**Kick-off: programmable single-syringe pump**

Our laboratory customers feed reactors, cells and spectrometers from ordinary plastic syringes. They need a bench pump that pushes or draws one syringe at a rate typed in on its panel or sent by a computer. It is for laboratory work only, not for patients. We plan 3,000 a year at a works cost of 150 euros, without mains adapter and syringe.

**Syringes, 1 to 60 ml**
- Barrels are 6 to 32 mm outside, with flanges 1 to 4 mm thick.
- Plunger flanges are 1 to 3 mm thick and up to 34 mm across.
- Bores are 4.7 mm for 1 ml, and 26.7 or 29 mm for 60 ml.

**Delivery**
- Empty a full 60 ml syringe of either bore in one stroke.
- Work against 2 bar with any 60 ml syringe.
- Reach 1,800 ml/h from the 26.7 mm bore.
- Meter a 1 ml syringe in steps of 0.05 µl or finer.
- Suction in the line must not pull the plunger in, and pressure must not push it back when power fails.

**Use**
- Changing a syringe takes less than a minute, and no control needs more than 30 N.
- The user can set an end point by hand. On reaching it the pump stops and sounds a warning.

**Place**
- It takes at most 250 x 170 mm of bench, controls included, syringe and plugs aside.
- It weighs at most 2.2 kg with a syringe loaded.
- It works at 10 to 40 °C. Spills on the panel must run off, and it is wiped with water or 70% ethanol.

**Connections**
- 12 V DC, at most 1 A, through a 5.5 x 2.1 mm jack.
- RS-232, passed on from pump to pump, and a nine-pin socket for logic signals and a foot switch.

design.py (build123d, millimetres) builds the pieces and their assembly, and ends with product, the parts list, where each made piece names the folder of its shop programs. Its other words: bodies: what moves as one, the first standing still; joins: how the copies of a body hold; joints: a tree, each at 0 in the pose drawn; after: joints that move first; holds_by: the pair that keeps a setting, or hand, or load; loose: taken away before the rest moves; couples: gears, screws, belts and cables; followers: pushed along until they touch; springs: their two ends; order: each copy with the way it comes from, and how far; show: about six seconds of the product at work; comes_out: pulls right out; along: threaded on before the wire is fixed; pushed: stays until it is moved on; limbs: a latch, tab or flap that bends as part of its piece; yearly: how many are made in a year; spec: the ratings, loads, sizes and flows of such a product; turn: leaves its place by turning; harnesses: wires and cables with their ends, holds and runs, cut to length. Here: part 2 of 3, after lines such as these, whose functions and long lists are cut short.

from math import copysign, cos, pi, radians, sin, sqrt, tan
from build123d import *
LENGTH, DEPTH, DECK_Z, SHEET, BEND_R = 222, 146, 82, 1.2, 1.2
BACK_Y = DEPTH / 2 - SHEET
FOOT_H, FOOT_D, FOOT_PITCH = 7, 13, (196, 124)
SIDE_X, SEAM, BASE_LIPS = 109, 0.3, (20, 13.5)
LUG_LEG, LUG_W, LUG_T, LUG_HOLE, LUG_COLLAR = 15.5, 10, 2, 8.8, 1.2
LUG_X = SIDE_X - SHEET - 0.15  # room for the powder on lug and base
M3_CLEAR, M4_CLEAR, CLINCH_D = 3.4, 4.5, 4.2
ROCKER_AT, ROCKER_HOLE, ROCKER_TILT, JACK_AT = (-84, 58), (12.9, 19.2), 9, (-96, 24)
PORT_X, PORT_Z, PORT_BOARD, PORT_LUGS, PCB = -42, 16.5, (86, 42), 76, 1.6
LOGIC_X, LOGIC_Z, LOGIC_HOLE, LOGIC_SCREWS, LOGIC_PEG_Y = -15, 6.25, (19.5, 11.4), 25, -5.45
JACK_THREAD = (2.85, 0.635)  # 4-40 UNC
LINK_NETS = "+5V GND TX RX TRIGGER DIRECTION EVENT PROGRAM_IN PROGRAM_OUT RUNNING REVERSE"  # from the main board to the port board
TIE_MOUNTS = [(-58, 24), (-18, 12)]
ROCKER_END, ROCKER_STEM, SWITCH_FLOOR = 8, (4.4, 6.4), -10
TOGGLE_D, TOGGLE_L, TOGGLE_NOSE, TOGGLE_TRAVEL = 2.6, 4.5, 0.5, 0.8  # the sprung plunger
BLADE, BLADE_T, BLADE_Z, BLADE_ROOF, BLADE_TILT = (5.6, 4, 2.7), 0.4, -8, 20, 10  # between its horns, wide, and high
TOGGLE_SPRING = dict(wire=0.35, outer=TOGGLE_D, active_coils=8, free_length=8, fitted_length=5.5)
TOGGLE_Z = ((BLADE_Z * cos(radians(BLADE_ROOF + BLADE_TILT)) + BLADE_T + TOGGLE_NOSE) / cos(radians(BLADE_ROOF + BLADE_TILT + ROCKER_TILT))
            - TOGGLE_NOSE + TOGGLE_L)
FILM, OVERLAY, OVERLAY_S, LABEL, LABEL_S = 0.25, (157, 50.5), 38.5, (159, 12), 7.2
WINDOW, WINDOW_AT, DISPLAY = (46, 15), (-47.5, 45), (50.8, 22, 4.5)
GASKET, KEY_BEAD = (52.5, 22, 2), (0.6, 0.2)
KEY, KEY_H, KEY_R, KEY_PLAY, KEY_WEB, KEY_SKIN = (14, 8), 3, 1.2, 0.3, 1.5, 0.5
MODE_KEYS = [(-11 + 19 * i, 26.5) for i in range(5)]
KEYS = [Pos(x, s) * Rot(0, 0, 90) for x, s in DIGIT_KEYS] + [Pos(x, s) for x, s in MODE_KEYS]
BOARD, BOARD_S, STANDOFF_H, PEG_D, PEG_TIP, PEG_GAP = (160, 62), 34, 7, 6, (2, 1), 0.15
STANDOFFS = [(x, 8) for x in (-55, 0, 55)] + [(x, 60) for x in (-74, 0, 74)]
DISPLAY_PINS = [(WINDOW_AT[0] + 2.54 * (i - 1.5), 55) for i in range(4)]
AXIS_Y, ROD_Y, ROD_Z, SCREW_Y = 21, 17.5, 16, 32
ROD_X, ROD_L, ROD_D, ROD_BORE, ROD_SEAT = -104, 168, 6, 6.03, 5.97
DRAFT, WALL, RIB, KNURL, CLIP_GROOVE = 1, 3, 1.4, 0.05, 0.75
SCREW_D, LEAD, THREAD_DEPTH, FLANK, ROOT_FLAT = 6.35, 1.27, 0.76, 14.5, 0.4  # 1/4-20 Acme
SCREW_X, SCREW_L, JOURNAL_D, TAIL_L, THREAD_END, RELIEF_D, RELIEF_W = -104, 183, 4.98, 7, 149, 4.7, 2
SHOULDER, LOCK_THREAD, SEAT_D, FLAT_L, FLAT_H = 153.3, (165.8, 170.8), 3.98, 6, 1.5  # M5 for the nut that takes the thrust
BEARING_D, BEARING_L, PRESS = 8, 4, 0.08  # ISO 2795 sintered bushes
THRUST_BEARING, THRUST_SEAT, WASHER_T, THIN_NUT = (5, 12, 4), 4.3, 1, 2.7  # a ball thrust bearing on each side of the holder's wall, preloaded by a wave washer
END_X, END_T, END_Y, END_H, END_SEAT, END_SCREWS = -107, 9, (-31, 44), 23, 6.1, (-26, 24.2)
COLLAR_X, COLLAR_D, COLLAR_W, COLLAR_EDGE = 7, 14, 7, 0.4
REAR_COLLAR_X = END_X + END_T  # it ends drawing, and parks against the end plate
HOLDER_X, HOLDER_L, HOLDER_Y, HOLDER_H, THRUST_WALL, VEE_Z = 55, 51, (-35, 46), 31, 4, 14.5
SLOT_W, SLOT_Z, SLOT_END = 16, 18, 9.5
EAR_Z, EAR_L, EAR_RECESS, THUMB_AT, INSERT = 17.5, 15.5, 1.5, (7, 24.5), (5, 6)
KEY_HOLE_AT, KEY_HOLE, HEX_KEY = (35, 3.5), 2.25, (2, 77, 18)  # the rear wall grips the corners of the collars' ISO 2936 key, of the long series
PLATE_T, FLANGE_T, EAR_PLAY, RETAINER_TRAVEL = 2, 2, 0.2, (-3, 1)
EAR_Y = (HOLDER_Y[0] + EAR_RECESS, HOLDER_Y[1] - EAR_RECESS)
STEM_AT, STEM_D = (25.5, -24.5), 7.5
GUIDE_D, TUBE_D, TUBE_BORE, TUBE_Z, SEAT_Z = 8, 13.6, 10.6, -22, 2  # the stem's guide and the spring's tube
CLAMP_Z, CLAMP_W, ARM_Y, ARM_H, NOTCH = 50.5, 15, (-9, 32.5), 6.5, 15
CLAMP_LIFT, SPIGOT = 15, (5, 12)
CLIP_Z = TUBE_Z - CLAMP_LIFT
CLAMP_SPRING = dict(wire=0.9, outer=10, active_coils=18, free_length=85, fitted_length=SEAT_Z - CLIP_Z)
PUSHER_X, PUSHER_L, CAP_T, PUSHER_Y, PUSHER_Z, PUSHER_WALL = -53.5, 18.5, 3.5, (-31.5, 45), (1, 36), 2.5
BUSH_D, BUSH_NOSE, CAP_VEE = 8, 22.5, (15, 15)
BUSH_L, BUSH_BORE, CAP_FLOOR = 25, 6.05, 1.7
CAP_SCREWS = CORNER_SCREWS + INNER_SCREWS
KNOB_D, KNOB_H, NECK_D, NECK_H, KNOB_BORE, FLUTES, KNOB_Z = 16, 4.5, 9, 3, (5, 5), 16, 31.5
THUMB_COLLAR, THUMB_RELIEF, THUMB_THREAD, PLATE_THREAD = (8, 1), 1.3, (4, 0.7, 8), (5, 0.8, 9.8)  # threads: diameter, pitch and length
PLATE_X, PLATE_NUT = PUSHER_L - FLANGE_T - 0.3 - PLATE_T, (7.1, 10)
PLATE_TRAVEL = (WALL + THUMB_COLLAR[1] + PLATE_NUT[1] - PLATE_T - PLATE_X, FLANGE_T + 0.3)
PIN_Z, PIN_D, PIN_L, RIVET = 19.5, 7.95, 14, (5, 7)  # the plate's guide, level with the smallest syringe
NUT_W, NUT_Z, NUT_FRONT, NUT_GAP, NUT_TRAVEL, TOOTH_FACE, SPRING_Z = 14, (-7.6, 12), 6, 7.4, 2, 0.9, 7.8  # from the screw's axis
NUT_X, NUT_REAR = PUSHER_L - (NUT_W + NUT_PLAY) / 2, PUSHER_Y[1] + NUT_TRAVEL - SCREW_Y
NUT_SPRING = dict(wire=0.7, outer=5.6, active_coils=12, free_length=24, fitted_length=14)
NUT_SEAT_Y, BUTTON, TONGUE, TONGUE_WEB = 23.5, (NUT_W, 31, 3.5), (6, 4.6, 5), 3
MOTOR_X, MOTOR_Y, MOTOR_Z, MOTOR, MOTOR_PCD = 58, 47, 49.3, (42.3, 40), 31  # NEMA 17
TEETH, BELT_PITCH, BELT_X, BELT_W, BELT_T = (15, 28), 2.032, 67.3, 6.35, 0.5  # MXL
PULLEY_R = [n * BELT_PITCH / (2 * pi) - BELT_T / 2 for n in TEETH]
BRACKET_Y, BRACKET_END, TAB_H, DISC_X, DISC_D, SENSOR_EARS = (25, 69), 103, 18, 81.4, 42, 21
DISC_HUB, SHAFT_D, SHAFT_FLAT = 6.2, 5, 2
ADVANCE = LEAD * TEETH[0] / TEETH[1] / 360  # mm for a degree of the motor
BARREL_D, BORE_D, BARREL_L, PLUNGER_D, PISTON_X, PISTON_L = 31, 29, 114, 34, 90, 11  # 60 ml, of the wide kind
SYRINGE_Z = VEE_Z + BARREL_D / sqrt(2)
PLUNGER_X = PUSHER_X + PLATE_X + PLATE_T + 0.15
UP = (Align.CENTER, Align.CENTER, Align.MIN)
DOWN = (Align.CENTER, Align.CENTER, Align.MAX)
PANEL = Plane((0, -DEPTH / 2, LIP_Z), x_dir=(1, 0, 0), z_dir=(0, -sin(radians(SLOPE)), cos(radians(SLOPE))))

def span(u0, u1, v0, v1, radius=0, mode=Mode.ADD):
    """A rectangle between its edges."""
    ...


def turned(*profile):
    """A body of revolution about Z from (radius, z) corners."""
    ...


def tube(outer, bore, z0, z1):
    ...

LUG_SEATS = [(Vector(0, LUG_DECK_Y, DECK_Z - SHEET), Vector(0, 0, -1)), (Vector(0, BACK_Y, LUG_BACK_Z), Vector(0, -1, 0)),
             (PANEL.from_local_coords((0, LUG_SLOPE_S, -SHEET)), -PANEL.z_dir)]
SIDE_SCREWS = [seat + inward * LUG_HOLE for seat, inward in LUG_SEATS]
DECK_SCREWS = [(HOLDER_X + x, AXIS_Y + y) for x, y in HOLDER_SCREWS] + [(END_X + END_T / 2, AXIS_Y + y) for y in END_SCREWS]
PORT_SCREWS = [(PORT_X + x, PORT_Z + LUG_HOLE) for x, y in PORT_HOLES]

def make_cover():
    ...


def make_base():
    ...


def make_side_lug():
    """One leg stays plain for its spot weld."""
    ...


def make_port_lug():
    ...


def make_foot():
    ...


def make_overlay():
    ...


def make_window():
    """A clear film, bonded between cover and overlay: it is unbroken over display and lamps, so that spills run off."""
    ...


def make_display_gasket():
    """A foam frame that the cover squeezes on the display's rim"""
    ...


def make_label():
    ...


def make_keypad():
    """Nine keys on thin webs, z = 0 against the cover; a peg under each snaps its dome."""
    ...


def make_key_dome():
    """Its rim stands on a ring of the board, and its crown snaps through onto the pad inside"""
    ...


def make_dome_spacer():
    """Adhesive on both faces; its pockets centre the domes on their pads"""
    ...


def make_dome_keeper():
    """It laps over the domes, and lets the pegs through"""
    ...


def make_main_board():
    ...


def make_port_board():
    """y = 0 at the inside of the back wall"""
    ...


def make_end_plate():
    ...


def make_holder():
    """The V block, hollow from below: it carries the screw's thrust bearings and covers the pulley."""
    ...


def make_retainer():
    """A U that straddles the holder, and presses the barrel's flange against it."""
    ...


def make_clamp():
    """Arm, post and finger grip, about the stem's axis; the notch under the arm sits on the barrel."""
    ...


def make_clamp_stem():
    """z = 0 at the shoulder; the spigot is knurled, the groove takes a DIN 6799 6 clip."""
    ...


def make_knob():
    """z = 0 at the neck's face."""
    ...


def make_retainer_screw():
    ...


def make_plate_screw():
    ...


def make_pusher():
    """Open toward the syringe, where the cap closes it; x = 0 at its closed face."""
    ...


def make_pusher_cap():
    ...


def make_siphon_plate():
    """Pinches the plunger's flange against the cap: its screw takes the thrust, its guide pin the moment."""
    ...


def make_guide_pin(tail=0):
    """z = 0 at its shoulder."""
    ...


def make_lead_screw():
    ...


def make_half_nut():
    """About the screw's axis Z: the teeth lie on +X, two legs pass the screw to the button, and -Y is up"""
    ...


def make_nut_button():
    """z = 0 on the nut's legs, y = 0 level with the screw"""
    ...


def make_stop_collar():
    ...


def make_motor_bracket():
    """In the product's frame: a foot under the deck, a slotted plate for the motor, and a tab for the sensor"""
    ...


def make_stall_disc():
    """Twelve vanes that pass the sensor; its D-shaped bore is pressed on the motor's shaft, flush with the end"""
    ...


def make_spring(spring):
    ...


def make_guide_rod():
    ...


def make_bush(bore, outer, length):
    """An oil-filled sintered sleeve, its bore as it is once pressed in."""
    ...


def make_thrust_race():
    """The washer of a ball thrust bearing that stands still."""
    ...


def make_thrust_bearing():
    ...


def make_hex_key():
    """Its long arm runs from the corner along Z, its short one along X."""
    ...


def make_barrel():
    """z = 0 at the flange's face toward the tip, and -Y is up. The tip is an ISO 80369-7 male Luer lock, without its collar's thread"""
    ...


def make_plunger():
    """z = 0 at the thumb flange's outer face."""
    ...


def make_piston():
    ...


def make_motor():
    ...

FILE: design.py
def make_motor_shaft():
    with BuildPart() as shaft:
        add(turned((0, 4 - MOTOR[1]), (SHAFT_D / 2, 4 - MOTOR[1]), (SHAFT_D / 2, 24), (0, 24)))
        with Locations((0, SHAFT_FLAT + 1, 3)):
            Box(SHAFT_D, 2, 21, align=UP, mode=Mode.SUBTRACT)
    return shaft.part


def make_pulley(size, bore, hub_d, hub, flange=0):
    """Teeth from z = 0 to 7, and a hub from z = hub[0] to hub[1] with an M3 set screw on +Y."""
    with BuildPart() as pulley:
        with BuildSketch():
            Circle(PULLEY_R[size])
            with PolarLocations(PULLEY_R[size], TEETH[size]):
                Rectangle(1.2, 1, mode=Mode.SUBTRACT)
        extrude(amount=7)
        add(tube(hub_d, bore, *hub))
        if flange:
            add(tube(hub_d, bore, 7, 7 + flange))
        Hole(bore / 2)
        with Locations(Plane((0, 0, sum(hub) / 2), z_dir=(0, 1, 0))):
            Cylinder(1.5, hub_d, align=UP, mode=Mode.SUBTRACT)
    return pulley.part


def make_belt():
    """Its back alone, without the teeth"""
    centres = (MOTOR_Y, MOTOR_Z), (AXIS_Y + SCREW_Y, DECK_Z + ROD_Z)
    gap = Vector(centres[1]) - Vector(centres[0])
    lean = (PULLEY_R[0] - PULLEY_R[1]) / gap.length
    out = [(gap * lean + gap.rotate(Axis.Z, turn) * sqrt(1 - lean ** 2)).normalized() for turn in (90, -90)]
    with BuildPart() as belt:
        with BuildSketch(Plane.YZ):
            for t, mode in ((BELT_T, Mode.ADD), (0, Mode.SUBTRACT)):
                (a, b), (c, d) = [[Vector(p) + way * (r + t) for way in out] for p, r in zip(centres, PULLEY_R)]
                with BuildLine():
                    ThreePointArc(a, Vector(centres[0]) - gap.normalized() * (PULLEY_R[0] + t), b)
                    ThreePointArc(c, Vector(centres[1]) + gap.normalized() * (PULLEY_R[1] + t), d)
                    Line(a, c)
                    Line(b, d)
                make_face(mode=mode)
        extrude(amount=BELT_W)
    return belt.part


def make_sensor():
    """A slotted optical switch: its ears lie under z = 0, its fork stands over it."""
    with BuildPart() as sensor:
        with BuildSketch():
            SlotCenterToCenter(SENSOR_EARS, 6.5)
            with GridLocations(SENSOR_EARS, 0, 2, 1):
                Circle(1.65, mode=Mode.SUBTRACT)
        extrude(amount=-3)
        with GridLocations(8.4, 0, 2, 1):
            Box(4.6, 6.5, 8.5, align=UP)
    return sensor.part


def make_display():
    """z = 0 on the board."""
    with BuildPart() as display:
        with Locations(WINDOW_AT):
            Box(*DISPLAY, align=UP)
        with Locations(*DISPLAY_PINS):
            Cylinder(0.45, 3, align=DOWN)
    return display.part


def make_contact_blade():
    """A see-saw whose ridge lies on a knife edge at z = 0. The plunger throws it, and the rocker's stem forces it by its horns if it sticks"""
    half, drop = BLADE[0] / 2 + BLADE_T, tan(radians(BLADE_ROOF))
    inner, ridge = BLADE[0] / 2, BLADE_T / cos(radians(BLADE_ROOF))
    with BuildPart() as blade:
        with BuildSketch(Plane.XZ) as section:
            Polygon((0, 0), (half, -half * drop), (half, BLADE[2]), (inner, BLADE[2]), (inner, ridge - inner * drop), (0, ridge), align=None)
            mirror(about=Plane.YZ)
            fillet(section.vertices().sort_by_distance((0, ridge))[0], BLADE_T)
        extrude(amount=BLADE[1] / 2, both=True)
    return blade.part


def make_switch():
    contact = BLADE_Z + (Rot(0, BLADE_TILT, 0) * make_contact_blade()).bounding_box().min.Z
    with BuildPart() as switch:
        Box(21, 15, 2, align=UP)
        Box(19, 12.7, 11, align=DOWN)
        with BuildSketch(Plane.XZ):  # snap wings
            Polygon((-10.05, -SHEET), (-9.4, -6), (9.4, -6), (10.05, -SHEET), align=None)
        extrude(amount=3, both=True)
        with Locations((0, 0, -ROCKER_END * sin(radians(ROCKER_TILT)))):  # the rocker's ends land on this ledge
            Box(17.6, 10.4, 8, align=UP, mode=Mode.SUBTRACT)
        Box(13, 10.4, -SWITCH_FLOOR, align=DOWN, mode=Mode.SUBTRACT)
        with BuildSketch(Plane.XZ):  # one terminal ends in the knife edge and one in the lower pad; the upper pad is a rest
            Polygon((-0.8, SWITCH_FLOOR), (0.8, SWITCH_FLOOR), (0, BLADE_Z), align=None)
            for side in (-1, 1):
                span(side * 2.5, side * 4.5, SWITCH_FLOOR, contact)
        extrude(amount=BLADE[1] / 2, both=True)
        Cylinder(1.05, 12, rotation=(90, 0, 0), mode=Mode.SUBTRACT)
        with Locations((0, 0, -11)), GridLocations(7, 0, 2, 1):
            Box(0.8, 4.8, 6.1, align=DOWN)
    return switch.part


def make_rocker():
    with BuildPart() as rocker:
        with BuildSketch(Plane.XZ):
            Polygon((-ROCKER_END, 0), (-6, 0), (0, -2), (6, 0), (ROCKER_END, 0), (ROCKER_END, 3.8), (0, 3), (-ROCKER_END, 3.8), align=None)
        extrude(amount=5, both=True)
        Cylinder(1, 11.8, rotation=(90, 0, 0))
        Cylinder(ROCKER_STEM[0] / 2, ROCKER_STEM[1], align=DOWN)  # it guides spring and plunger
        with Locations((0, 0, TOGGLE_Z + TOGGLE_SPRING["fitted_length"])):
            Cylinder(TOGGLE_D / 2 + 0.05, -SWITCH_FLOOR, align=DOWN, mode=Mode.SUBTRACT)
    return rocker.part


def make_rocker_plunger():
    """z = 0 under its spring; its nose clicks over the blade's ridge"""
    r, nose = TOGGLE_D / 2, TOGGLE_NOSE - TOGGLE_L
    with BuildPart() as plunger:
        with BuildSketch(Plane.XZ):
            with BuildLine():
                Polyline((TOGGLE_NOSE, nose), (r, nose + r), (r, 0), (0, 0), (0, -TOGGLE_L))
                CenterArc((0, nose), TOGGLE_NOSE, -90, 90)
            make_face()
        revolve(axis=Axis.Z)
    return plunger.part


def make_logic_socket():
    """A right-angled DE-9 socket: z = 0 at its flange, and -Y toward the board; without its solder pins"""
    with BuildPart() as socket:
        Box(30.8, 2 * LOGIC_Z, 10, align=DOWN)
        with BuildSketch() as shell:
            Trapezoid(17.2, 7.9, 80, rotation=180)
            fillet(shell.vertices(), 2)
            for count, y in ((5, 1.42), (4, -1.42)):
                with Locations((0, y)), GridLocations(2.77, 0, count, 1):
                    Circle(0.55, mode=Mode.SUBTRACT)
        extrude(amount=6.2)
        with GridLocations(LOGIC_SCREWS, 0, 2, 1):
            Hole(JACK_THREAD[0] / 2, 6)
            with Locations((0, -LOGIC_Z, LOGIC_PEG_Y)):
                Cylinder(1.55, 3, rotation=(90, 0, 0), align=UP)
    return socket.part


def make_jack_screw():
    with BuildPart() as screw:
        with BuildSketch():
            RegularPolygon(2.38, 6, major_radius=False)
            Circle(JACK_THREAD[0] / 2, mode=Mode.SUBTRACT)
        extrude(amount=4.8)
        add(turned((0, -6), (JACK_THREAD[0] / 2, -6), (JACK_THREAD[0] / 2, 0), (2, 0), (2, 1), (0, 1)))
    return screw.part


def make_jack():
    return turned((0, -13), (3.25, -13), (3.25, -8), (4, -8), (4, 0), (5, 0), (5, 2), (2.8, 2), (2.8, -7), (1, -7), (1, 0), (0, 0))


def make_tie_mount():
    with BuildPart() as mount:
        Box(19, 19, 1.2, align=UP)
        Box(9, 5, 4.5, align=UP)
        with Locations((0, 0, 1.2)):
            Box(4.5, 5, 2, align=UP, mode=Mode.SUBTRACT)
    return mount.part


def make_screw(d, length, head_d, head_h, point=0.1):
    """Pan head with a cross recess."""
    with BuildPart() as screw:
        add(turned((0, -length), (max(d / 2 - point * d, 0.1 * d), -length), (d / 2, 2 * point * d - length), (d / 2, 0), (head_d / 2, 0),
                   (head_d / 2, 0.45 * head_h), (0.3 * head_d, head_h), (0, head_h)))
        with Locations((0, 0, head_h)), PolarLocations(0, 2, angular_range=180):
            Box(0.5 * head_d, 0.12 * head_d, head_h, mode=Mode.SUBTRACT)
    return screw.part


def make_socket_screw(d, length, head_d):
    with BuildPart() as screw:
        add(turned((0, -length), (0.38 * d, -length), (d / 2, 0.12 * d - length), (d / 2, 0), (head_d / 2, 0), (head_d / 2, d), (0, d)))
        with BuildSketch(Plane.XY.offset(d)):
            RegularPolygon(0.42 * d, 6, major_radius=False)
        extrude(amount=-0.55 * d, mode=Mode.SUBTRACT)
    return screw.part


def make_set_screw(d, length):
    with BuildPart() as screw:
        add(turned((0, -length), (0.38 * d, -length), (d / 2, 0.12 * d - length), (d / 2, 0), (0, 0)))
        with BuildSketch():
            RegularPolygon(d / 4, 6, major_radius=False)
        extrude(amount=-1.5, mode=Mode.SUBTRACT)
    return screw.part


def make_clip(groove, outer):
    with BuildPart() as clip:
        with BuildSketch():
            Circle(outer / 2)
            Circle(groove / 2, mode=Mode.SUBTRACT)
            span(0, outer, -0.42 * groove, 0.42 * groove, mode=Mode.SUBTRACT)
        extrude(amount=0.7)
    return clip.part


def make_nut(d, flats, height):
    with BuildPart() as nut:
        with BuildSketch():
            RegularPolygon(flats / 2, 6, major_radius=False)
            Circle(d / 2, mode=Mode.SUBTRACT)
        extrude(amount=height)
    return nut.part


def on_deck(x, y=0, z=0):
    return Location((x, AXIS_Y + y, DECK_Z + z))


def along(origin, z_dir=(1, 0, 0), x_dir=(0, -1, 0)):
    """A piece's Z along z_dir; as a rule along the rods, with its X to the front and its Y down."""
    return Plane(origin.position if isinstance(origin, Location) else origin, x_dir=x_dir, z_dir=z_dir).location


def at(place):
    return [round(v, 3) for v in (place.position if isinstance(place, Location) else place)]


LEFT, RIGHT, FRONT, REAR, ABOVE, BELOW = (-1, 0, 0), (1, 0, 0), (0, -1, 0), (0, 1, 0), (0, 0, 1), (0, 0, -1)
NORMAL, INWARD = tuple(PANEL.z_dir), tuple(-PANEL.z_dir)
CORNERS = [(i * FOOT_PITCH[0] / 2, j * FOOT_PITCH[1] / 2) for i in (-1, 1) for j in (-1, 1)]
SCREW_AT = on_deck(SCREW_X, SCREW_Y, ROD_Z)
NUT_AT = on_deck(PUSHER_X + NUT_X, SCREW_Y, ROD_Z)
NUT_SPRING_AT = on_deck(PUSHER_X + NUT_X, NUT_SEAT_Y, ROD_Z + SPRING_Z)
STEM_TOP = on_deck(HOLDER_X + STEM_AT[0], STEM_AT[1], CLAMP_Z)
STEM_CLIP = on_deck(HOLDER_X + STEM_AT[0], STEM_AT[1], CLIP_Z)
COLLAR_SCREW = on_deck(COLLAR_X + COLLAR_W / 2, -ROD_Y, ROD_Z + ROD_D / 2 + 4)
REAR_COLLAR_SCREW = on_deck(REAR_COLLAR_X + COLLAR_W / 2, -ROD_Y, ROD_Z + ROD_D / 2 + 4)
PLATE_KNOB = on_deck(PUSHER_X - 0.2, 0, KNOB_Z)
EARS = [(on_deck(HOLDER_X + THUMB_AT[0], y, THUMB_AT[1]), way) for y, way in zip(EAR_Y, (FRONT, REAR))]
EAR_OUT = EAR_PLAY + PLATE_T
SENSOR_AT = Vector(DISC_X, BRACKET_Y[0] - BEND_R - PLATE_T, MOTOR_Z)
MOTOR_SCREWS = list(GridLocations(MOTOR_PCD, MOTOR_PCD, 2, 2))
SWITCH_AT, LOGIC_AT = Vector(ROCKER_AT[0], DEPTH / 2, ROCKER_AT[1]), Vector(PORT_X + LOGIC_X, BACK_Y, PORT_Z + LOGIC_Z)
ROCKER_OFF = along(SWITCH_AT, REAR, ABOVE) * Rot(0, -ROCKER_TILT, 0)
TOGGLE_AT, BLADE_AT = ROCKER_OFF * Pos(0, 0, TOGGLE_Z), along(SWITCH_AT + (0, BLADE_Z, 0), REAR, ABOVE) * Rot(0, BLADE_TILT, 0)
LEVEL_Y, LEVEL_Z = AXIS_Y + SCREW_Y, DECK_Z + ROD_Z
THRUST_SEATS = [along((HOLDER_X, LEVEL_Y, LEVEL_Z), LEFT), along((HOLDER_X + THRUST_SEAT, LEVEL_Y, LEVEL_Z))]
LOCK_X = HOLDER_X + THRUST_SEAT + THRUST_BEARING[2]
HEX_KEY_AT = on_deck(HOLDER_X + KEY_HOLE_AT[0], HOLDER_Y[1] + 3.5, KEY_HOLE_AT[1])

if __name__ == "__main__":
    side_lug, port_lug, sensor_screw = make_side_lug(), make_port_lug(), make_socket_screw(3, 6, 5.5)
    foot, knob, rod, guide_bush, retainer_screw = make_foot(), make_knob(), make_guide_rod(), make_bush(BUSH_BORE, BUSH_D, BUSH_L), make_retainer_screw()
    m3x6, block_screw, cap_screw = make_screw(3, 6, 5.6, 2.4), make_screw(4.2, 16, 8, 3.5, 0.4), make_screw(2.2, 9.5, 4.2, 1.8, 0.4)
    m3x4_set, standoff, insert, washer = make_set_screw(3, 4), tube(CLINCH_D, 3, 0, STANDOFF_H), tube(INSERT[0], 4, -INSERT[1], 0), tube(10, 5.3, 0, WASHER_T)
    clinch_nut, tie_mount, jack_screw = turned((1.5, -0.9), (2.1, -0.9), (2.1, 0), (3.15, 0), (3.15, 1.5), (1.5, 1.5)), make_tie_mount(), make_jack_screw()
    key_dome, panel, motor = make_key_dome(), PANEL.location, along((MOTOR_X, MOTOR_Y, MOTOR_Z))
    stop_collar, collar_screw = make_stop_collar(), make_set_screw(4, 4)
    assembly = Compound(children=[
        Location() * make_cover(),  # Cover-1
        Location() * make_base(),  # Base-1
        *[along(seat + (side * LUG_X, 0, 0), Vector(-side, 0, 0).cross(inward), (-side, 0, 0)) * side_lug for side in (-1, 1) for seat, inward in LUG_SEATS],  # Side lug
        *[along(p + (side * SIDE_X, 0, 0), (side, 0, 0)) * m3x6 for side in (-1, 1) for p in SIDE_SCREWS],  # Side screw
        *[Location((x, y, 0)) * foot for x, y in CORNERS],  # Foot
        *[Location((x, y, FOOT_H + SHEET)) * clinch_nut for x, y in CORNERS],  # Foot nut
        *[along((x, y, 4), BELOW) * m3x6 for x, y in CORNERS],  # Foot screw, thread lock
        panel * make_window(),  # Window-1
        panel * Pos(0, 0, FILM) * make_overlay(),  # Overlay-1
        panel * Pos(0, LABEL_S) * make_label(),  # Label-1
        panel * Pos(0, 0, -SHEET) * make_keypad(),  # Keypad-1
        *[panel * Pos(x, s) * Rot(180, 0, 0) * standoff for x, s in STANDOFFS],  # Standoff
        panel * Pos(0, 0, -STANDOFF_H - PCB) * make_main_board(),  # Main board-1
        panel * Pos(0, 0, -STANDOFF_H) * make_dome_spacer(),  # Dome spacer-1
        *[panel * place * Pos(0, 0, -STANDOFF_H) * key_dome for place in KEYS],  # Key dome
        panel * Pos(0, 0, FILM - STANDOFF_H) * make_dome_keeper(),  # Dome keeper-1
        panel * Pos(0, 0, -STANDOFF_H) * make_display(),  # Display-1
        panel * Pos(*WINDOW_AT, -SHEET - GASKET[2]) * make_display_gasket(),  # Display gasket-1
        *[panel * Pos(x, s, -STANDOFF_H - PCB) * Rot(180, 0, 0) * m3x6 for x, s in STANDOFFS],  # Board screw
        Location((PORT_X, BACK_Y, PORT_Z - PCB)) * make_port_board(),  # Port board-1
        *[along((x, BACK_Y, PORT_Z), LEFT) * port_lug for x, z in PORT_SCREWS],  # Port lug
        *[along((x, BACK_Y - LUG_HOLE, PORT_Z - PCB), BELOW) * m3x6 for x, z in PORT_SCREWS],  # Port screw
        *[along((x, DEPTH / 2, z), REAR, RIGHT) * m3x6 for x, z in PORT_SCREWS],  # Port screw
        along(LOGIC_AT, REAR, LEFT) * make_logic_socket(),  # Logic socket-1
        *[along(LOGIC_AT + (side * LOGIC_SCREWS / 2, SHEET, 0), REAR, LEFT) * jack_screw for side in (-1, 1)],  # Jack screw
        along(SWITCH_AT, REAR, ABOVE) * make_switch(),  # Power switch-1
        ROCKER_OFF * make_rocker(),  # Rocker-1
        TOGGLE_AT * make_spring(TOGGLE_SPRING),  # Rocker spring-1
        TOGGLE_AT * make_rocker_plunger(),  # Rocker plunger-1
        BLADE_AT * make_contact_blade(),  # Contact blade-1
        along((JACK_AT[0], DEPTH / 2, JACK_AT[1]), REAR, ABOVE) * make_jack(),  # Power jack-1
        along((JACK_AT[0], BACK_Y, JACK_AT[1]), FRONT, ABOVE) * make_nut(8, 13, 4),  # Jack nut-1
        *[along((x, y, DECK_Z - SHEET), BELOW, RIGHT) * tie_mount for x, y in TIE_MOUNTS],  # Tie mount
        on_deck(END_X) * make_end_plate(),  # End plate-1
        on_deck(HOLDER_X) * make_holder(),  # Holder-1
        *[along((x, y, DECK_Z - SHEET - PLATE_T * (i < 2)), BELOW) * block_screw for i, (x, y) in enumerate(DECK_SCREWS)],  # Block screw
        *[along(on_deck(ROD_X, y, ROD_Z)) * rod for y in (-ROD_Y, ROD_Y)],  # Guide rod
        along(SCREW_AT) * make_lead_screw(),  # Lead screw-1
        along((END_X + END_T - 0.1, LEVEL_Y, LEVEL_Z), LEFT) * make_bush(4.02, BEARING_D, BEARING_L),  # End bush-1
        along((HOLDER_X, LEVEL_Y, LEVEL_Z)) * make_bush(5.02, BEARING_D, BEARING_L),  # Holder bush-1
        *[place * make_thrust_race() for place in THRUST_SEATS],  # Thrust race
        *[place * make_thrust_bearing() for place in THRUST_SEATS],  # Thrust bearing
        *[along((x, LEVEL_Y, LEVEL_Z)) * washer for x in (SCREW_X + SHOULDER, LOCK_X + THIN_NUT)],  # Thrust washer
        along((SCREW_X + SHOULDER + WASHER_T, LEVEL_Y, LEVEL_Z)) * tube(10, 5.3, 0, 0.5),  # Wave washer-1
        along((LOCK_X, LEVEL_Y, LEVEL_Z)) * make_nut(5, 8, THIN_NUT),  # Thrust nut, thread lock-1
        along((BELT_X - 0.3, LEVEL_Y, LEVEL_Z)) * make_pulley(1, 4, 12, (7, 12)),  # Screw pulley-1
        along((BELT_X + 9.2, LEVEL_Y, LEVEL_Z - FLAT_H - 4), BELOW) * m3x4_set,  # Pulley screw, thread lock-1
        along((BELT_X - 0.3, MOTOR_Y, MOTOR_Z)) * make_pulley(0, 5, 13, (-5.5, 0), 0.8),  # Motor pulley-1
        along((BELT_X - 3.05, MOTOR_Y, MOTOR_Z - 6), BELOW) * m3x4_set,  # Pulley screw, thread lock-2
        Location((BELT_X, 0, 0)) * make_belt(),  # Belt-1
        Location() * make_motor_bracket(),  # Motor bracket-1
        motor * make_motor(),  # Motor-1
        motor * make_motor_shaft(),  # Motor shaft-1
        *[motor * p * Pos(0, 0, PLATE_T) * m3x6 for p in MOTOR_SCREWS],  # Motor screw, thread lock
        along((DISC_X, MOTOR_Y, MOTOR_Z)) * make_stall_disc(),  # Stall disc-1
        along(SENSOR_AT, REAR, RIGHT) * make_sensor(),  # Stall sensor-1
        *[along(SENSOR_AT + (side * SENSOR_EARS / 2, -3, 0), FRONT, RIGHT) * sensor_screw for side in (-1, 1)],  # Sensor screw
        on_deck(PUSHER_X) * make_pusher(),  # Pusher-1
        on_deck(PUSHER_X + PUSHER_L) * make_pusher_cap(),  # Pusher cap-1
        *[along(on_deck(PUSHER_X + PUSHER_L + CAP_FLOOR, y, z)) * cap_screw for y, z in CAP_SCREWS],  # Cap screw
        *[along(on_deck(PUSHER_X + BUSH_NOSE, y, ROD_Z), LEFT) * guide_bush for y in (-ROD_Y, ROD_Y)],  # Guide bush
        along(NUT_AT) * make_half_nut(),  # Half nut-1
        along(NUT_AT.position + (0, NUT_REAR, 0), REAR, LEFT) * make_nut_button(),  # Nut button-1
        along(NUT_AT.position + (0, NUT_REAR - TONGUE[2] - TONGUE_WEB, SPRING_Z), FRONT, LEFT) * cap_screw,  # Button screw-1
        along(NUT_SPRING_AT, REAR, RIGHT) * make_spring(NUT_SPRING),  # Nut spring-1
        along(on_deck(PUSHER_X + PLATE_X), RIGHT, REAR) * make_siphon_plate(),  # Siphon plate-1
        along(on_deck(PUSHER_X + PLATE_X, 0, PIN_Z)) * make_guide_pin(),  # Guide pin-1
        along(on_deck(PUSHER_X + PLATE_X + PLATE_T, 0, KNOB_Z), LEFT) * tube(PLATE_NUT[0], PLATE_THREAD[0], 0, PLATE_NUT[1]),  # Plate nut-1
        along(on_deck(PUSHER_X + WALL + THUMB_COLLAR[1], 0, KNOB_Z), LEFT) * make_plate_screw(),  # Plate screw-1
        along(PLATE_KNOB, LEFT) * knob,  # Knob-1
        on_deck(HOLDER_X) * make_retainer(),  # Retainer-1
        *[along(p, way, RIGHT) * insert for p, way in EARS],  # Insert
        *[along(p, way, RIGHT) * Pos(0, 0, EAR_OUT) * retainer_screw for p, way in EARS],  # Retainer screw
        *[along(p, way, RIGHT) * Pos(0, 0, EAR_OUT + THUMB_COLLAR[1]) * knob for p, way in EARS],  # Knob
        STEM_TOP * make_clamp(),  # Clamp-1
        STEM_TOP * make_clamp_stem(),  # Clamp stem-1
        STEM_CLIP * make_spring(CLAMP_SPRING),  # Clamp spring-1
        STEM_CLIP * Pos(0, 0, -0.7) * make_clip(6, 12),  # Stem clip-1
        *[along(on_deck(x, -ROD_Y, ROD_Z)) * stop_collar for x in (COLLAR_X, REAR_COLLAR_X)],  # Stop collar
        *[place * collar_screw for place in (COLLAR_SCREW, REAR_COLLAR_SCREW)],  # Collar screw
        along(HEX_KEY_AT, FRONT, ABOVE) * make_hex_key(),  # Hex key-1
        along(on_deck(HOLDER_X, 0, SYRINGE_Z)) * make_barrel(),  # Syringe barrel-1
        along(on_deck(PLUNGER_X, 0, SYRINGE_Z)) * make_plunger(),  # Syringe plunger-1
        along(on_deck(PISTON_X, 0, SYRINGE_Z)) * make_piston(),  # Syringe piston-1
    ])


def copies(name, count, first=1):
    return [f"{name}-{i}" for i in range(first, first + count)]


def made(folder, material, finish, **more):
    return {"folder": folder, "material": material, "finish": finish, **more}


def thread(d, pitch, start, end, male=False):
    return {"male": male, "d": d, "pitch": pitch, "from": list(start), "to": list(end)}


def act(name, joint, grip, place, by, *curve, hold="Cover-1", source="worked"):
    return {"act": name, "joint": joint, "from": curve[0][0], "to": curve[-1][0], "grip": grip, "at": at(place), "hold": hold, "by": by,
            "curve": [list(point) for point in curve], "source": source}


def socket(ref, board="Main board-1"):
    return {"board": board, "ref": ref}


def key_limb(name, place):
    corners = [at(place * Pos(side * KEY[0] / 2, side * KEY[1] / 2, side * (STANDOFF_H - SHEET))) for side in (-1, 1)]
    root = Plane(PANEL.location * place * Pos(-KEY[0] / 2, 0, -SHEET))
    return {"name": name, "of": "Keypad-1", "box": [list(map(end, *corners)) for end in (min, max)], "at": at(root.origin), "axis": list(root.y_dir), "range": [0, KEY_TILT]}


def put(names, way=None, travel=30, **more):
    step = {"put": [names] if isinstance(names, str) else names, **more}
    return {**step, "from": list(way), "travel": travel} if way else step


RED, BLACK = "#b4202e paint", "black plastic"
SYRINGE = "syringe 60 ml, Luer lock"
POWER_SWITCH = "rocker switch 21 x 15, 250 V 6 A, 4 N; its spring: wire {wire}, {active_coils} active coils, free length {free_length} mm, 1.64 N/mm".format(**TOGGLE_SPRING)
STEPPER = "stepper motor NEMA 17 x 40, 400 steps, 0.9 A, 6 ohm, 0.36 N m"
COLLAR_TRAVEL = [PUSHER_X + BUSH_NOSE - COLLAR_X, HOLDER_X - COLLAR_W - COLLAR_X]
PUSHER_TRAVEL = [REAR_COLLAR_X + COLLAR_W + BUSH_L - BUSH_NOSE - PUSHER_X, COLLAR_TRAVEL[1] - COLLAR_TRAVEL[0]]
START_KEY, KEY_TILT, THRUST, SUCTION, SYRINGE_LIFT = MODE_KEYS[-1], 6, 156, 80, 55
FOOT_SCREW, MOTOR_SCREW, PULLEY_SCREW, THRUST_NUT = [f"{name}, thread lock" for name in ("Foot screw", "Motor screw", "Pulley screw", "Thrust nut")]
UNCLAMPED = {"clamp.slide": CLAMP_LIFT, "clamp.turn": -90}
UNLOADED = {**UNCLAMPED, "syringe": SYRINGE_LIFT}
SYRINGE_AT, TIE_Z = on_deck(HOLDER_X, 0, SYRINGE_Z).position, DECK_Z - SHEET - 6.3
COILS = (("A1", "black"), ("A2", "green"), ("B2", "blue"), ("B1", "red"))
BEAM = (("BEAM", "red"), ("GND", "black"), ("VANE", "white"), ("GND", "green"))
LINK_COLOURS = "red black orange yellow green blue violet grey white brown pink".split()

product = {
    "name": "Programmable single-syringe pump",
    "yearly": 3000,
    "pieces": {
        "Cover": made("cover", "steel DC01", RED),
        "Base": made("base", "steel DC01", RED),
        "Side lug": made("side_lug", "steel DC01", RED),
        "Port lug": made("port_lug", "steel DC01", "zinc steel"),
        "Foot": made("foot", "rubber NBR", "black rubber"),
        "Overlay": made("overlay", "PET", "#dc182c plastic"),
        "Window": made("window", "PET", "clear"),
        "Display gasket": made("display_gasket", "foam", "black rubber"),
        "Label": made("label", "PET", "white plastic"),
        "Keypad": made("keypad", "silicone", "#626666 rubber"),
        "Key dome": made("key_dome", "stainless spring steel 301", "nickel", flexible=True),
        "Dome spacer": made("dome_spacer", "PET", "white plastic"),
        "Dome keeper": made("dome_keeper", "PET", "clear"),
        "Main board": made("main_board", "FR4", "green plastic"),
        "Port board": made("port_board", "FR4", "green plastic"),
        "End plate": made("end_plate", "PA6-GF30", BLACK),
        "Holder": made("holder", "PA6-GF30", BLACK),
        "Pusher": made("pusher", "PA6-GF30", BLACK),
        "Pusher cap": made("pusher_cap", "PA6-GF30", BLACK),
        "Clamp": made("clamp", "PA6-GF30", BLACK),
        "Knob": made("knob", "PA6-GF30", BLACK),
        "Half nut": made("half_nut", "acetal (POM)", "white plastic"),
        "Nut button": made("nut_button", "acetal (POM)", "white plastic"),
        "Stall disc": made("stall_disc", "acetal (POM)", BLACK),
        "Lead screw": made("lead_screw", "stainless steel 303", "stainless steel", threads=[thread(5, 0.8, *[(0, 0, z) for z in LOCK_THREAD], True)]),
        "Guide pin": made("guide_pin", "stainless steel 304", "stainless steel", set=True),
        "Stop collar": made("stop_collar", "stainless steel 303", "stainless steel"),
        "Clamp stem": made("clamp_stem", "stainless steel 303", "blackened steel"),
        "Retainer screw": made("retainer_screw", "stainless steel 303", "stainless steel", threads=[thread(*THUMB_THREAD[:2], (0, 0, -THUMB_RELIEF), (0, 0, -THUMB_THREAD[2]), True)]),
        "Plate screw": made("plate_screw", "stainless steel 303", "stainless steel", threads=[thread(*PLATE_THREAD[:2], (0, 0, -THUMB_RELIEF), (0, 0, -PLATE_THREAD[2]), True)]),
        "Retainer": made("retainer", "steel DC01", "black paint"),
        "Siphon plate": made("siphon_plate", "steel DC01", "zinc steel"),
        "Motor bracket": made("motor_bracket", "steel DC01", "zinc steel"),
        "Clamp spring": made("clamp_spring", "stainless steel 304", "stainless steel"),
        "Nut spring": made("nut_spring", "stainless steel 304", "stainless steel"),
        **{name: {"bought": "ISO7045 M3x6"} for name in ("Side screw", FOOT_SCREW, "Board screw", "Port screw", MOTOR_SCREW)},
        "Sensor screw": {"bought": "ISO4762 M3x6"},
        "Block screw": {"bought": "TAPPING 4.2x16"},
        **{name: {"bought": "TAPPING 2.2x9.5", "finish": "blackened steel"} for name in ("Cap screw", "Button screw")},
        PULLEY_SCREW: {"bought": "ISO4026 M3x4"},
        "Collar screw": {"bought": "ISO4026 M4x4", "finish": "blackened steel"},
        "Foot nut": {"bought": "CLINCH M3"},
        "Standoff": {"bought": "STANDOFF M3x7"},
        "Plate nut": {"bought": "STANDOFF M5x10"},
        "Insert": {"bought": "INSERT M4x6"},
        "Thrust washer": {"bought": "ISO7089 M5"},
        "Wave washer": {"bought": "DIN137 M5"},
        THRUST_NUT: {"bought": "ISO4035 M5"},
        **{name: {"bought": "thrust ball bearing F5-12M, 5 x 12 x 4, greased", "material": "stainless steel 440C", "finish": "stainless steel"} for name in ("Thrust race", "Thrust bearing")},
        **{name: {"bought": f"sintered bronze bush, oil-filled, {size}", "material": "sintered bronze", "finish": "bronze"}
           for name, size in (("Guide bush", "6 x 8 x 25"), ("Holder bush", "5 x 8 x 4"), ("End bush", "4 x 8 x 4"))},
        "Guide rod": {"bought": "hardened and ground shaft 6 h6 x 168", "material": "stainless steel 420", "finish": "stainless steel"},
        "Hex key": {"bought": "hex key ISO 2936, 2 mm, long", "material": "alloy steel 42CrMo4", "finish": "nickel"},
        "Stem clip": {"bought": "DIN6799 6"},
        **{name: {"bought": POWER_SWITCH, "material": "PA6", "finish": BLACK} for name in ("Power switch", "Rocker")},
        "Rocker plunger": {"bought": POWER_SWITCH, "material": "acetal (POM)", "finish": "white plastic"},
        "Contact blade": {"bought": POWER_SWITCH, "material": "brass C260", "finish": "silver"},
        "Rocker spring": {"bought": POWER_SWITCH, "material": "spring steel", "finish": "steel"},
        "Logic socket": {"bought": "D-sub socket DE-9, right-angled", "finish": "nickel", "grams": 8,
                         "threads": [thread(*JACK_THREAD, (side * LOGIC_SCREWS / 2, 0, 0), (side * LOGIC_SCREWS / 2, 0, -6)) for side in (-1, 1)]},
        "Jack screw": {"bought": "D-sub jack screw 4-40", "material": "brass C360", "finish": "nickel", "threads": [thread(*JACK_THREAD, (0, 0, 0), (0, 0, -6), True)]},
        "Power jack": {"bought": "JACK 5.5x2.1"},
        "Jack nut": {"bought": "ISO4035 M8x1"},
        "Tie mount": {"bought": "self-adhesive cable tie mount 19 x 19", "material": "ABS", "finish": "white plastic"},
        "Display": {"bought": "LCD module, 4 digits, I2C, 5 V 0.005 W", "material": "glass", "finish": "#7f8872 plastic", "grams": 9},
        "Motor": {"bought": STEPPER, "finish": "blackened steel", "grams": 270,
                  "threads": [thread(3, 0.5, (p.position.X, p.position.Y, 0), (p.position.X, p.position.Y, -4.5)) for p in MOTOR_SCREWS]},
        "Motor shaft": {"bought": STEPPER, "finish": "steel", "grams": 8},
        "Motor pulley": {"bought": "timing pulley MXL 15 teeth, bore 5", "material": "aluminium 6061-T6", "finish": "aluminium", "threads": [thread(3, 0.5, (0, 6.5, -2.75), (0, 2.5, -2.75))]},
        "Screw pulley": {"bought": "timing pulley MXL 28 teeth, bore 4", "material": "aluminium 6061-T6", "finish": "aluminium", "threads": [thread(3, 0.5, (0, 6, 9.5), (0, 2, 9.5))]},
        "Belt": {"bought": "timing belt MXL 70 teeth x 6.35", "material": "rubber", "finish": "black rubber"},
        "Stall sensor": {"bought": "slotted optical switch with leads, 5 V 0.05 W", "finish": BLACK, "grams": 3},
        "Syringe barrel": {"bought": SYRINGE, "material": "PP medical", "finish": "clear"},
        "Syringe plunger": {"bought": SYRINGE, "material": "PP medical", "finish": "#e0dede plastic"},
        "Syringe piston": {"bought": SYRINGE, "material": "rubber", "finish": "#30384c rubber"},
    },
    "bodies": {
        "frame": [],
        "rotor": ["Motor shaft-1", "Motor pulley-1", f"{PULLEY_SCREW}-2", "Stall disc-1"],
        "screw": ["Lead screw-1", "Screw pulley-1", f"{PULLEY_SCREW}-1", f"{THRUST_NUT}-1", *copies("Thrust washer", 2), "Wave washer-1", *copies("Thrust bearing", 2)],
        "pusher": ["Pusher-1", "Pusher cap-1", *copies("Cap screw", len(CAP_SCREWS)), *copies("Guide bush", 2), "Nut spring-1"],
        "nut": ["Half nut-1", "Nut button-1", "Button screw-1"],
        "plate knob": ["Plate screw-1", "Knob-1"],
        "plate": ["Siphon plate-1", "Plate nut-1", "Guide pin-1"],
        "retainer": ["Retainer-1"],
        "front knob": ["Retainer screw-1", "Knob-2"],
        "rear knob": ["Retainer screw-2", "Knob-3"],
        "clamp": ["Clamp-1", "Clamp stem-1", "Stem clip-1"],
        "collar": ["Stop collar-1"],
        "collar screw": ["Collar screw-1"],
        "rear collar": ["Stop collar-2"],
        "rear collar screw": ["Collar screw-2"],
        "hex key": ["Hex key-1"],
        "rocker": ["Rocker-1", "Rocker spring-1"],
        "toggle": ["Rocker plunger-1"],
        "blade": ["Contact blade-1"],
        "barrel": ["Syringe barrel-1"],
        "plunger": ["Syringe plunger-1", "Syringe piston-1"],
    },

    "joins": [
        *[[name, "Cover-1", "weld"] for name in copies("Side lug", 6)],  # spot welds
        *[[name, "Cover-1", "press"] for name in copies("Standoff", 6)],  # self-clinching
        *[[name, "Base-1", "press"] for name in copies("Foot nut", 4)], ["Plate nut-1", "Siphon plate-1", "press"],  # self-clinching
        *[[name, "Cover-1", "glue"] for name in ["Window-1", "Label-1", "Display gasket-1", *copies("Tie mount", 2)]], ["Overlay-1", "Window-1", "glue"],  # their own adhesive
        ["Dome spacer-1", "Main board-1", "glue"], ["Dome keeper-1", "Dome spacer-1", "glue"],  # the spacer's acrylic adhesive
        *[[name, "Holder-1", "press"] for name in copies("Insert", 2)],  # melted in
        *[[name, "Pusher-1", "press"] for name in copies("Guide bush", 2)],
        *[[name, block, "press"] for name in copies("Guide rod", 2) for block in ("Holder-1", "End plate-1")],  # until they bottom
        ["Holder bush-1", "Holder-1", "press"], ["End bush-1", "End plate-1", "press"],  # from outside, until flush
        ["Clamp stem-1", "Clamp-1", "press"], ["Stall disc-1", "Motor shaft-1", "press"], ["Guide pin-1", "Siphon plate-1", "stake"],
        ["Knob-1", "Plate screw-1", "press"], ["Knob-2", "Retainer screw-1", "press"], ["Knob-3", "Retainer screw-2", "press"],
        ["Power switch-1", "Cover-1", "snap"], ["Display-1", "Main board-1", "solder"], ["Logic socket-1", "Port board-1", "solder"],
    ],
    "joints": [
        {"name": "motor", "type": "hinge", "on": "frame", "moves": "rotor", "at": [MOTOR_X, MOTOR_Y, MOTOR_Z], "axis": list(LEFT),
         "range": [round(v / ADVANCE) for v in PUSHER_TRAVEL], "after": {**UNLOADED, "collar screw": 180, "collar": COLLAR_TRAVEL[1]}},  # the whole range; a loaded syringe or a collar ends it sooner
        {"name": "screw", "type": "hinge", "on": "frame", "moves": "screw", "at": at(SCREW_AT), "axis": list(LEFT)},
        {"name": "pusher", "type": "slide", "on": "frame", "moves": "pusher", "at": at(on_deck(PUSHER_X, ROD_Y, ROD_Z)), "axis": list(RIGHT), "range": PUSHER_TRAVEL},
        {"name": "release", "type": "slide", "on": "pusher", "moves": "nut", "at": at(NUT_AT), "axis": list(FRONT), "range": [0, NUT_TRAVEL]},
        {"name": "plate knob", "type": "hinge", "on": "pusher", "moves": "plate knob", "at": at(PLATE_KNOB), "axis": list(LEFT), "range": [v / PLATE_THREAD[1] * 360 for v in PLATE_TRAVEL], "after": UNLOADED},
        {"name": "plate", "type": "slide", "on": "pusher", "moves": "plate", "at": at(PLATE_KNOB), "axis": list(RIGHT), "range": list(PLATE_TRAVEL)},
        *[{"name": name, "type": "screw", "on": "frame", "moves": name, "at": at(p), "axis": list(way), "pitch": THUMB_THREAD[1], "range": [0, 3240], "comes_out": True}
          for name, (p, way) in zip(("front knob", "rear knob"), EARS)],
        {"name": "retainer", "type": "slide", "on": "frame", "moves": "retainer", "at": at(EARS[0][0]), "axis": list(RIGHT), "range": list(RETAINER_TRAVEL),
         "after": {"front knob": 360, "rear knob": 360}, "holds_by": ["Retainer screw-1", "Retainer-1"]},  # the rear screw clamps it as well
        {"name": "clamp", "type": "turn-slide", "on": "frame", "moves": "clamp", "at": at(STEM_TOP), "axis": list(ABOVE),
         "range": {"slide": [SLOT_Z - CLAMP_Z, CLAMP_LIFT], "turn": [-180, 180]}},
        {"name": "collar", "type": "slide", "on": "frame", "moves": "collar", "at": at(on_deck(COLLAR_X, -ROD_Y, ROD_Z)), "axis": list(RIGHT), "range": COLLAR_TRAVEL,
         "after": {"collar screw": 180}, "holds_by": ["Collar screw-1", "Guide rod-1"]},
        {"name": "collar screw", "type": "screw", "on": "collar", "moves": "collar screw", "at": at(COLLAR_SCREW), "axis": list(ABOVE), "pitch": 0.7, "range": [0, 2160], "comes_out": True},
        {"name": "rear collar", "type": "slide", "on": "frame", "moves": "rear collar", "at": at(on_deck(REAR_COLLAR_X, -ROD_Y, ROD_Z)), "axis": list(RIGHT), "range": [0, -PUSHER_TRAVEL[0]],
         "after": {"rear collar screw": 180}, "holds_by": ["Collar screw-2", "Guide rod-1"]},
        {"name": "rear collar screw", "type": "screw", "on": "rear collar", "moves": "rear collar screw", "at": at(REAR_COLLAR_SCREW), "axis": list(ABOVE), "pitch": 0.7, "range": [0, 2160], "comes_out": True},
        {"name": "hex key", "type": "slide", "on": "frame", "moves": "hex key", "at": at(HEX_KEY_AT), "axis": list(REAR), "range": [0, HEX_KEY[1]], "loose": True},
        {"name": "power", "type": "hinge", "on": "frame", "moves": "rocker", "at": at(SWITCH_AT), "axis": list(RIGHT), "range": [0, 2 * ROCKER_TILT], "holds_by": ["Rocker plunger-1", "Contact blade-1"]},
        {"name": "toggle", "type": "slide", "on": "rocker", "moves": "toggle", "at": at(TOGGLE_AT), "axis": list(Plane(ROCKER_OFF).z_dir), "range": [0, TOGGLE_TRAVEL]},
        {"name": "contact", "type": "hinge", "on": "frame", "moves": "blade", "at": at(BLADE_AT), "axis": list(LEFT), "range": [0, 2 * BLADE_TILT]},
        {"name": "syringe", "type": "slide", "on": "frame", "moves": "barrel", "at": at(on_deck(HOLDER_X, 0, SYRINGE_Z)), "axis": list(ABOVE), "range": [0, SYRINGE_LIFT], "loose": True, "after": UNCLAMPED},
        {"name": "plunger", "type": "slide", "on": "barrel", "moves": "plunger", "at": at(on_deck(PISTON_X, 0, SYRINGE_Z)), "axis": list(RIGHT), "range": [-30, 67]},
    ],
    "couples": [
        {"follows": "screw", "drive": "motor", "between": ["Screw pulley-1", "Motor pulley-1"], "belt": "Belt-1"},
        {"follows": "pusher", "drive": "screw", "ratio": LEAD / 360, "between": ["Half nut-1", "Lead screw-1"]},  # while the button is pressed, the pusher slides free
        {"follows": "plate", "drive": "plate knob", "ratio": PLATE_THREAD[1] / 360, "between": ["Plate nut-1", "Plate screw-1"]},
    ],
    "followers": [{"joint": "plunger", "between": ["Syringe plunger-1", "Siphon plate-1", "Pusher cap-1"], "pushed": True},
                  {"joint": "contact", "between": ["Contact blade-1", "Rocker-1"], "pushed": True},  # the plunger throws it sooner, as it passes the ridge
                  {"joint": "toggle", "between": ["Rocker plunger-1", "Contact blade-1"], "toward": -1}],
    "limbs": [key_limb(f"key {i}", place) for i, place in enumerate(KEYS, 1)],
    "harnesses": [
        {"name": "Power", "after": "Jack nut-1",
         "ends": {"jack": {"on": "Power jack-1", "by": "solder", "at": [JACK_AT[0], DEPTH / 2 - 13, JACK_AT[1]], "out": list(FRONT), "row": list(ABOVE), "pitch": 3.5},
                  "switch": {"on": "Power switch-1", "by": "spade 4.8", "at": at(SWITCH_AT + (0, -11, 0)), "out": list(FRONT), "row": list(ABOVE), "pitch": 7},
                  "board": socket("J1")},
         "holds": {"fork": {"at": [-80, 26, 62], "along": [0.7, -0.2, 0.7]},
                   **{f"t{i}": {"tie": f"Tie mount-{i}", "at": [x, y, TIE_Z], "along": list(RIGHT)} for i, (x, y) in enumerate(TIE_MOUNTS, 1)}},
         "runs": [["jack", 65, "fork"], ["switch", 28, "fork"], ["fork", 30, "t1", 45, "t2", 68, "board"]],
         "wires": [["INLET", "jack.2", "switch.1", "AWG24 red", 0.75], ["VIN", "switch.2", "board.1", "AWG24 red", 0.75], ["GND", "jack.1", "board.2", "AWG24 black", 0.75]]},
        {"name": "Motor", "after": "Jack nut-1",
         "ends": {"motor": {"on": "Motor-1", "by": "lead", "at": [MOTOR_X - MOTOR[1] + 5, MOTOR_Y - MOTOR[0] / 2, MOTOR_Z], "out": list(FRONT), "row": list(ABOVE), "pitch": 1.5}, "board": socket("J2")},
         "runs": [{"via": ["motor", 65, "board"], "cover": "twisted"}],
         "wires": [[net, f"motor.{i}", f"board.{i}", f"AWG26 {colour}", 0.63] for i, (net, colour) in enumerate(COILS, 1)]},
        {"name": "Sensor", "after": "Jack nut-1",
         "ends": {"sensor": {"on": "Stall sensor-1", "by": "lead", "at": at(SENSOR_AT + (0, -3, 0)), "out": list(FRONT), "row": list(ABOVE), "pitch": 1.2}, "board": socket("J3")},
         "runs": [{"via": ["sensor", 66, [66, 9, 47], "board"], "cover": "twisted"}],
         "wires": [[net, f"sensor.{i}", f"board.{i}", f"AWG28 {colour}", 0.01] for i, (net, colour) in enumerate(BEAM, 1)]},
        {"name": "Ports", "after": "Jack nut-1", "ends": {"main": socket("J4"), "ports": socket("J1", "Port board-1")},
         "runs": [{"via": ["main", 88, "ports"], "cover": "ties"}],
         "wires": [[net, f"main.{i}", f"ports.{i}", f"AWG28 {colour}", 0.02] for i, (net, colour) in enumerate(zip(LINK_NETS.split(), LINK_COLOURS), 1)]},
    ],
    "springs": [
        {"copy": "Clamp spring-1", "from": ["frame", at(on_deck(HOLDER_X + STEM_AT[0], STEM_AT[1], SEAT_Z))], "to": ["clamp", at(STEM_CLIP)]},
        {"copy": "Nut spring-1", "from": ["pusher", at(NUT_SPRING_AT)], "to": ["nut", at(NUT_SPRING_AT.position + (0, NUT_SPRING["fitted_length"], 0))]},
        {"copy": "Rocker spring-1", "from": ["rocker", at(TOGGLE_AT * Pos(0, 0, TOGGLE_SPRING["fitted_length"]))], "to": ["toggle", at(TOGGLE_AT)]},
    ],
    "order": [
        put("Cover-1"),
        put(copies("Side lug", 3), LEFT), put(copies("Side lug", 3, 4), RIGHT),
        put(copies("Standoff", 6), NORMAL),
        {"group": "drive", "steps": [
            put("Lead screw-1"),
            {"group": "pusher", "steps": [
                put("Pusher-1"), put(copies("Guide bush", 2), RIGHT),
                {"group": "plate", "steps": [put("Siphon plate-1"), put("Plate nut-1", RIGHT), put("Guide pin-1", LEFT), put("Plate screw-1", LEFT)]},
                put("@plate", RIGHT), put("Knob-1", LEFT),
                {"group": "nut", "steps": [put("Half nut-1"), put("Nut button-1", REAR), put("Button screw-1", FRONT), put("Nut spring-1", FRONT)]},
                put("@nut", REAR), put("Pusher cap-1", RIGHT), put(copies("Cap screw", len(CAP_SCREWS)), RIGHT)]},
            put("@pusher", LEFT, 80, lead=LEAD, at=at(SCREW_AT)),
            put("Thrust washer-1", RIGHT, 40), put("Wave washer-1", RIGHT, 40), put(["Thrust bearing-1", "Thrust race-1"], RIGHT, 40),
            {"group": "holder", "steps": [
                put("Holder-1"), put("Holder bush-1", LEFT), put("Insert-1", FRONT), put("Insert-2", REAR), put("Retainer-1", LEFT),
                {"group": "front knob", "steps": [put("Retainer screw-1"), put("Knob-2", FRONT)]}, put("@front knob", FRONT),
                {"group": "rear knob", "steps": [put("Retainer screw-2"), put("Knob-3", REAR)]}, put("@rear knob", REAR),
                {"group": "clamp", "steps": [put("Clamp-1"), put("Clamp stem-1", BELOW)]}, put("@clamp", ABOVE, 70),
                put("Clamp spring-1", BELOW, 40), put("Stem clip-1", LEFT, 15)]},
            put("@holder", RIGHT, 40),
            put(["Thrust bearing-2", "Thrust race-2"], path=[[21, 0, 0], [0, 0, -30]]),
            put(f"{THRUST_NUT}-1", path=[[19, 0, 0], [0, 0, -30]]),  # run up until the wave washer is flat, then a quarter turn back
            put("Thrust washer-2", path=[[15, 0, 0], [0, 0, -30]]),
            put("Screw pulley-1", path=[[12.5, 0, 0], [0, 0, -30]]), put(f"{PULLEY_SCREW}-1", BELOW),  # set against washer and nut, it keeps the nut from backing off
            put("Guide rod-2", LEFT, 170),
            {"group": "collar", "steps": [put("Stop collar-1"), put("Collar screw-1", ABOVE, 10)]}, put("@collar", FRONT),
            {"group": "rear collar", "steps": [put("Stop collar-2"), put("Collar screw-2", ABOVE, 10)]}, put("@rear collar", FRONT),
            put("Guide rod-1", LEFT, 170),
            {"group": "end", "steps": [put("End plate-1"), put("End bush-1", RIGHT)]}, put("@end", LEFT)]},
        put("@drive", ABOVE, 50), put(copies("Block screw", 3, 3), BELOW, 80),
        put("Motor bracket-1", BELOW, 80), put(copies("Block screw", 2), BELOW),
        {"group": "belt", "steps": [put("Belt-1"), put("Motor pulley-1", path=[[0, LEVEL_Y - MOTOR_Y, LEVEL_Z - MOTOR_Z], [-15, 0, 0]])]},
        put("@belt", path=[[12.2, 0, 0], [0, 0, -100]]),  # up through the window, and over the end of the screw's pulley
        put(["Motor-1", "Motor shaft-1"], path=[[-26, 0, 0], [0, 0, -80]]), put(f"{PULLEY_SCREW}-2", BELOW, 10),
        put(copies(MOTOR_SCREW, 4), RIGHT, 10), put("Stall disc-1", path=[[8, 0, 0], [0, 0, -80]]),
        put("Stall sensor-1", path=[[0, -10, 0], [0, 0, -60]]), put(copies("Sensor screw", 2), FRONT, 10),
        put(copies("Tie mount", 2), BELOW, 80), put(["Keypad-1", "Display gasket-1"], INWARD, 15),
        {"group": "main board", "steps": [put("Main board-1"), put("Display-1", NORMAL),
                                          put("Dome spacer-1", NORMAL), put(copies("Key dome", len(KEYS)), NORMAL), put("Dome keeper-1", NORMAL)]},
        put("@main board", path=[[10 * v for v in INWARD], [0, 0, -70]]), put(copies("Board screw", 6), INWARD, 10),
        {"group": "ports", "steps": [put("Port board-1"), put("Logic socket-1", ABOVE), put(copies("Port lug", 2), ABOVE), put(copies("Port screw", 2), BELOW)]},
        put("@ports", path=[[0, -10, 0], [0, 0, -30]]), put(copies("Port screw", 2, 3), REAR), put(copies("Jack screw", 2), REAR),
        put(["Power switch-1", "Rocker-1", "Rocker spring-1", "Rocker plunger-1", "Contact blade-1"], REAR), put("Power jack-1", REAR), put("Jack nut-1", FRONT, 15),
        {"group": "base", "steps": [put("Base-1"), put(copies("Foot nut", 4), ABOVE), put(copies("Foot", 4), BELOW), put(copies(FOOT_SCREW, 4), BELOW)]},
        put("@base", BELOW, 90), put(copies("Side screw", 3), LEFT), put(copies("Side screw", 3, 4), RIGHT),
        put("Window-1", NORMAL), put("Overlay-1", NORMAL), put("Label-1", NORMAL), put("Hex key-1", REAR, HEX_KEY[1]),
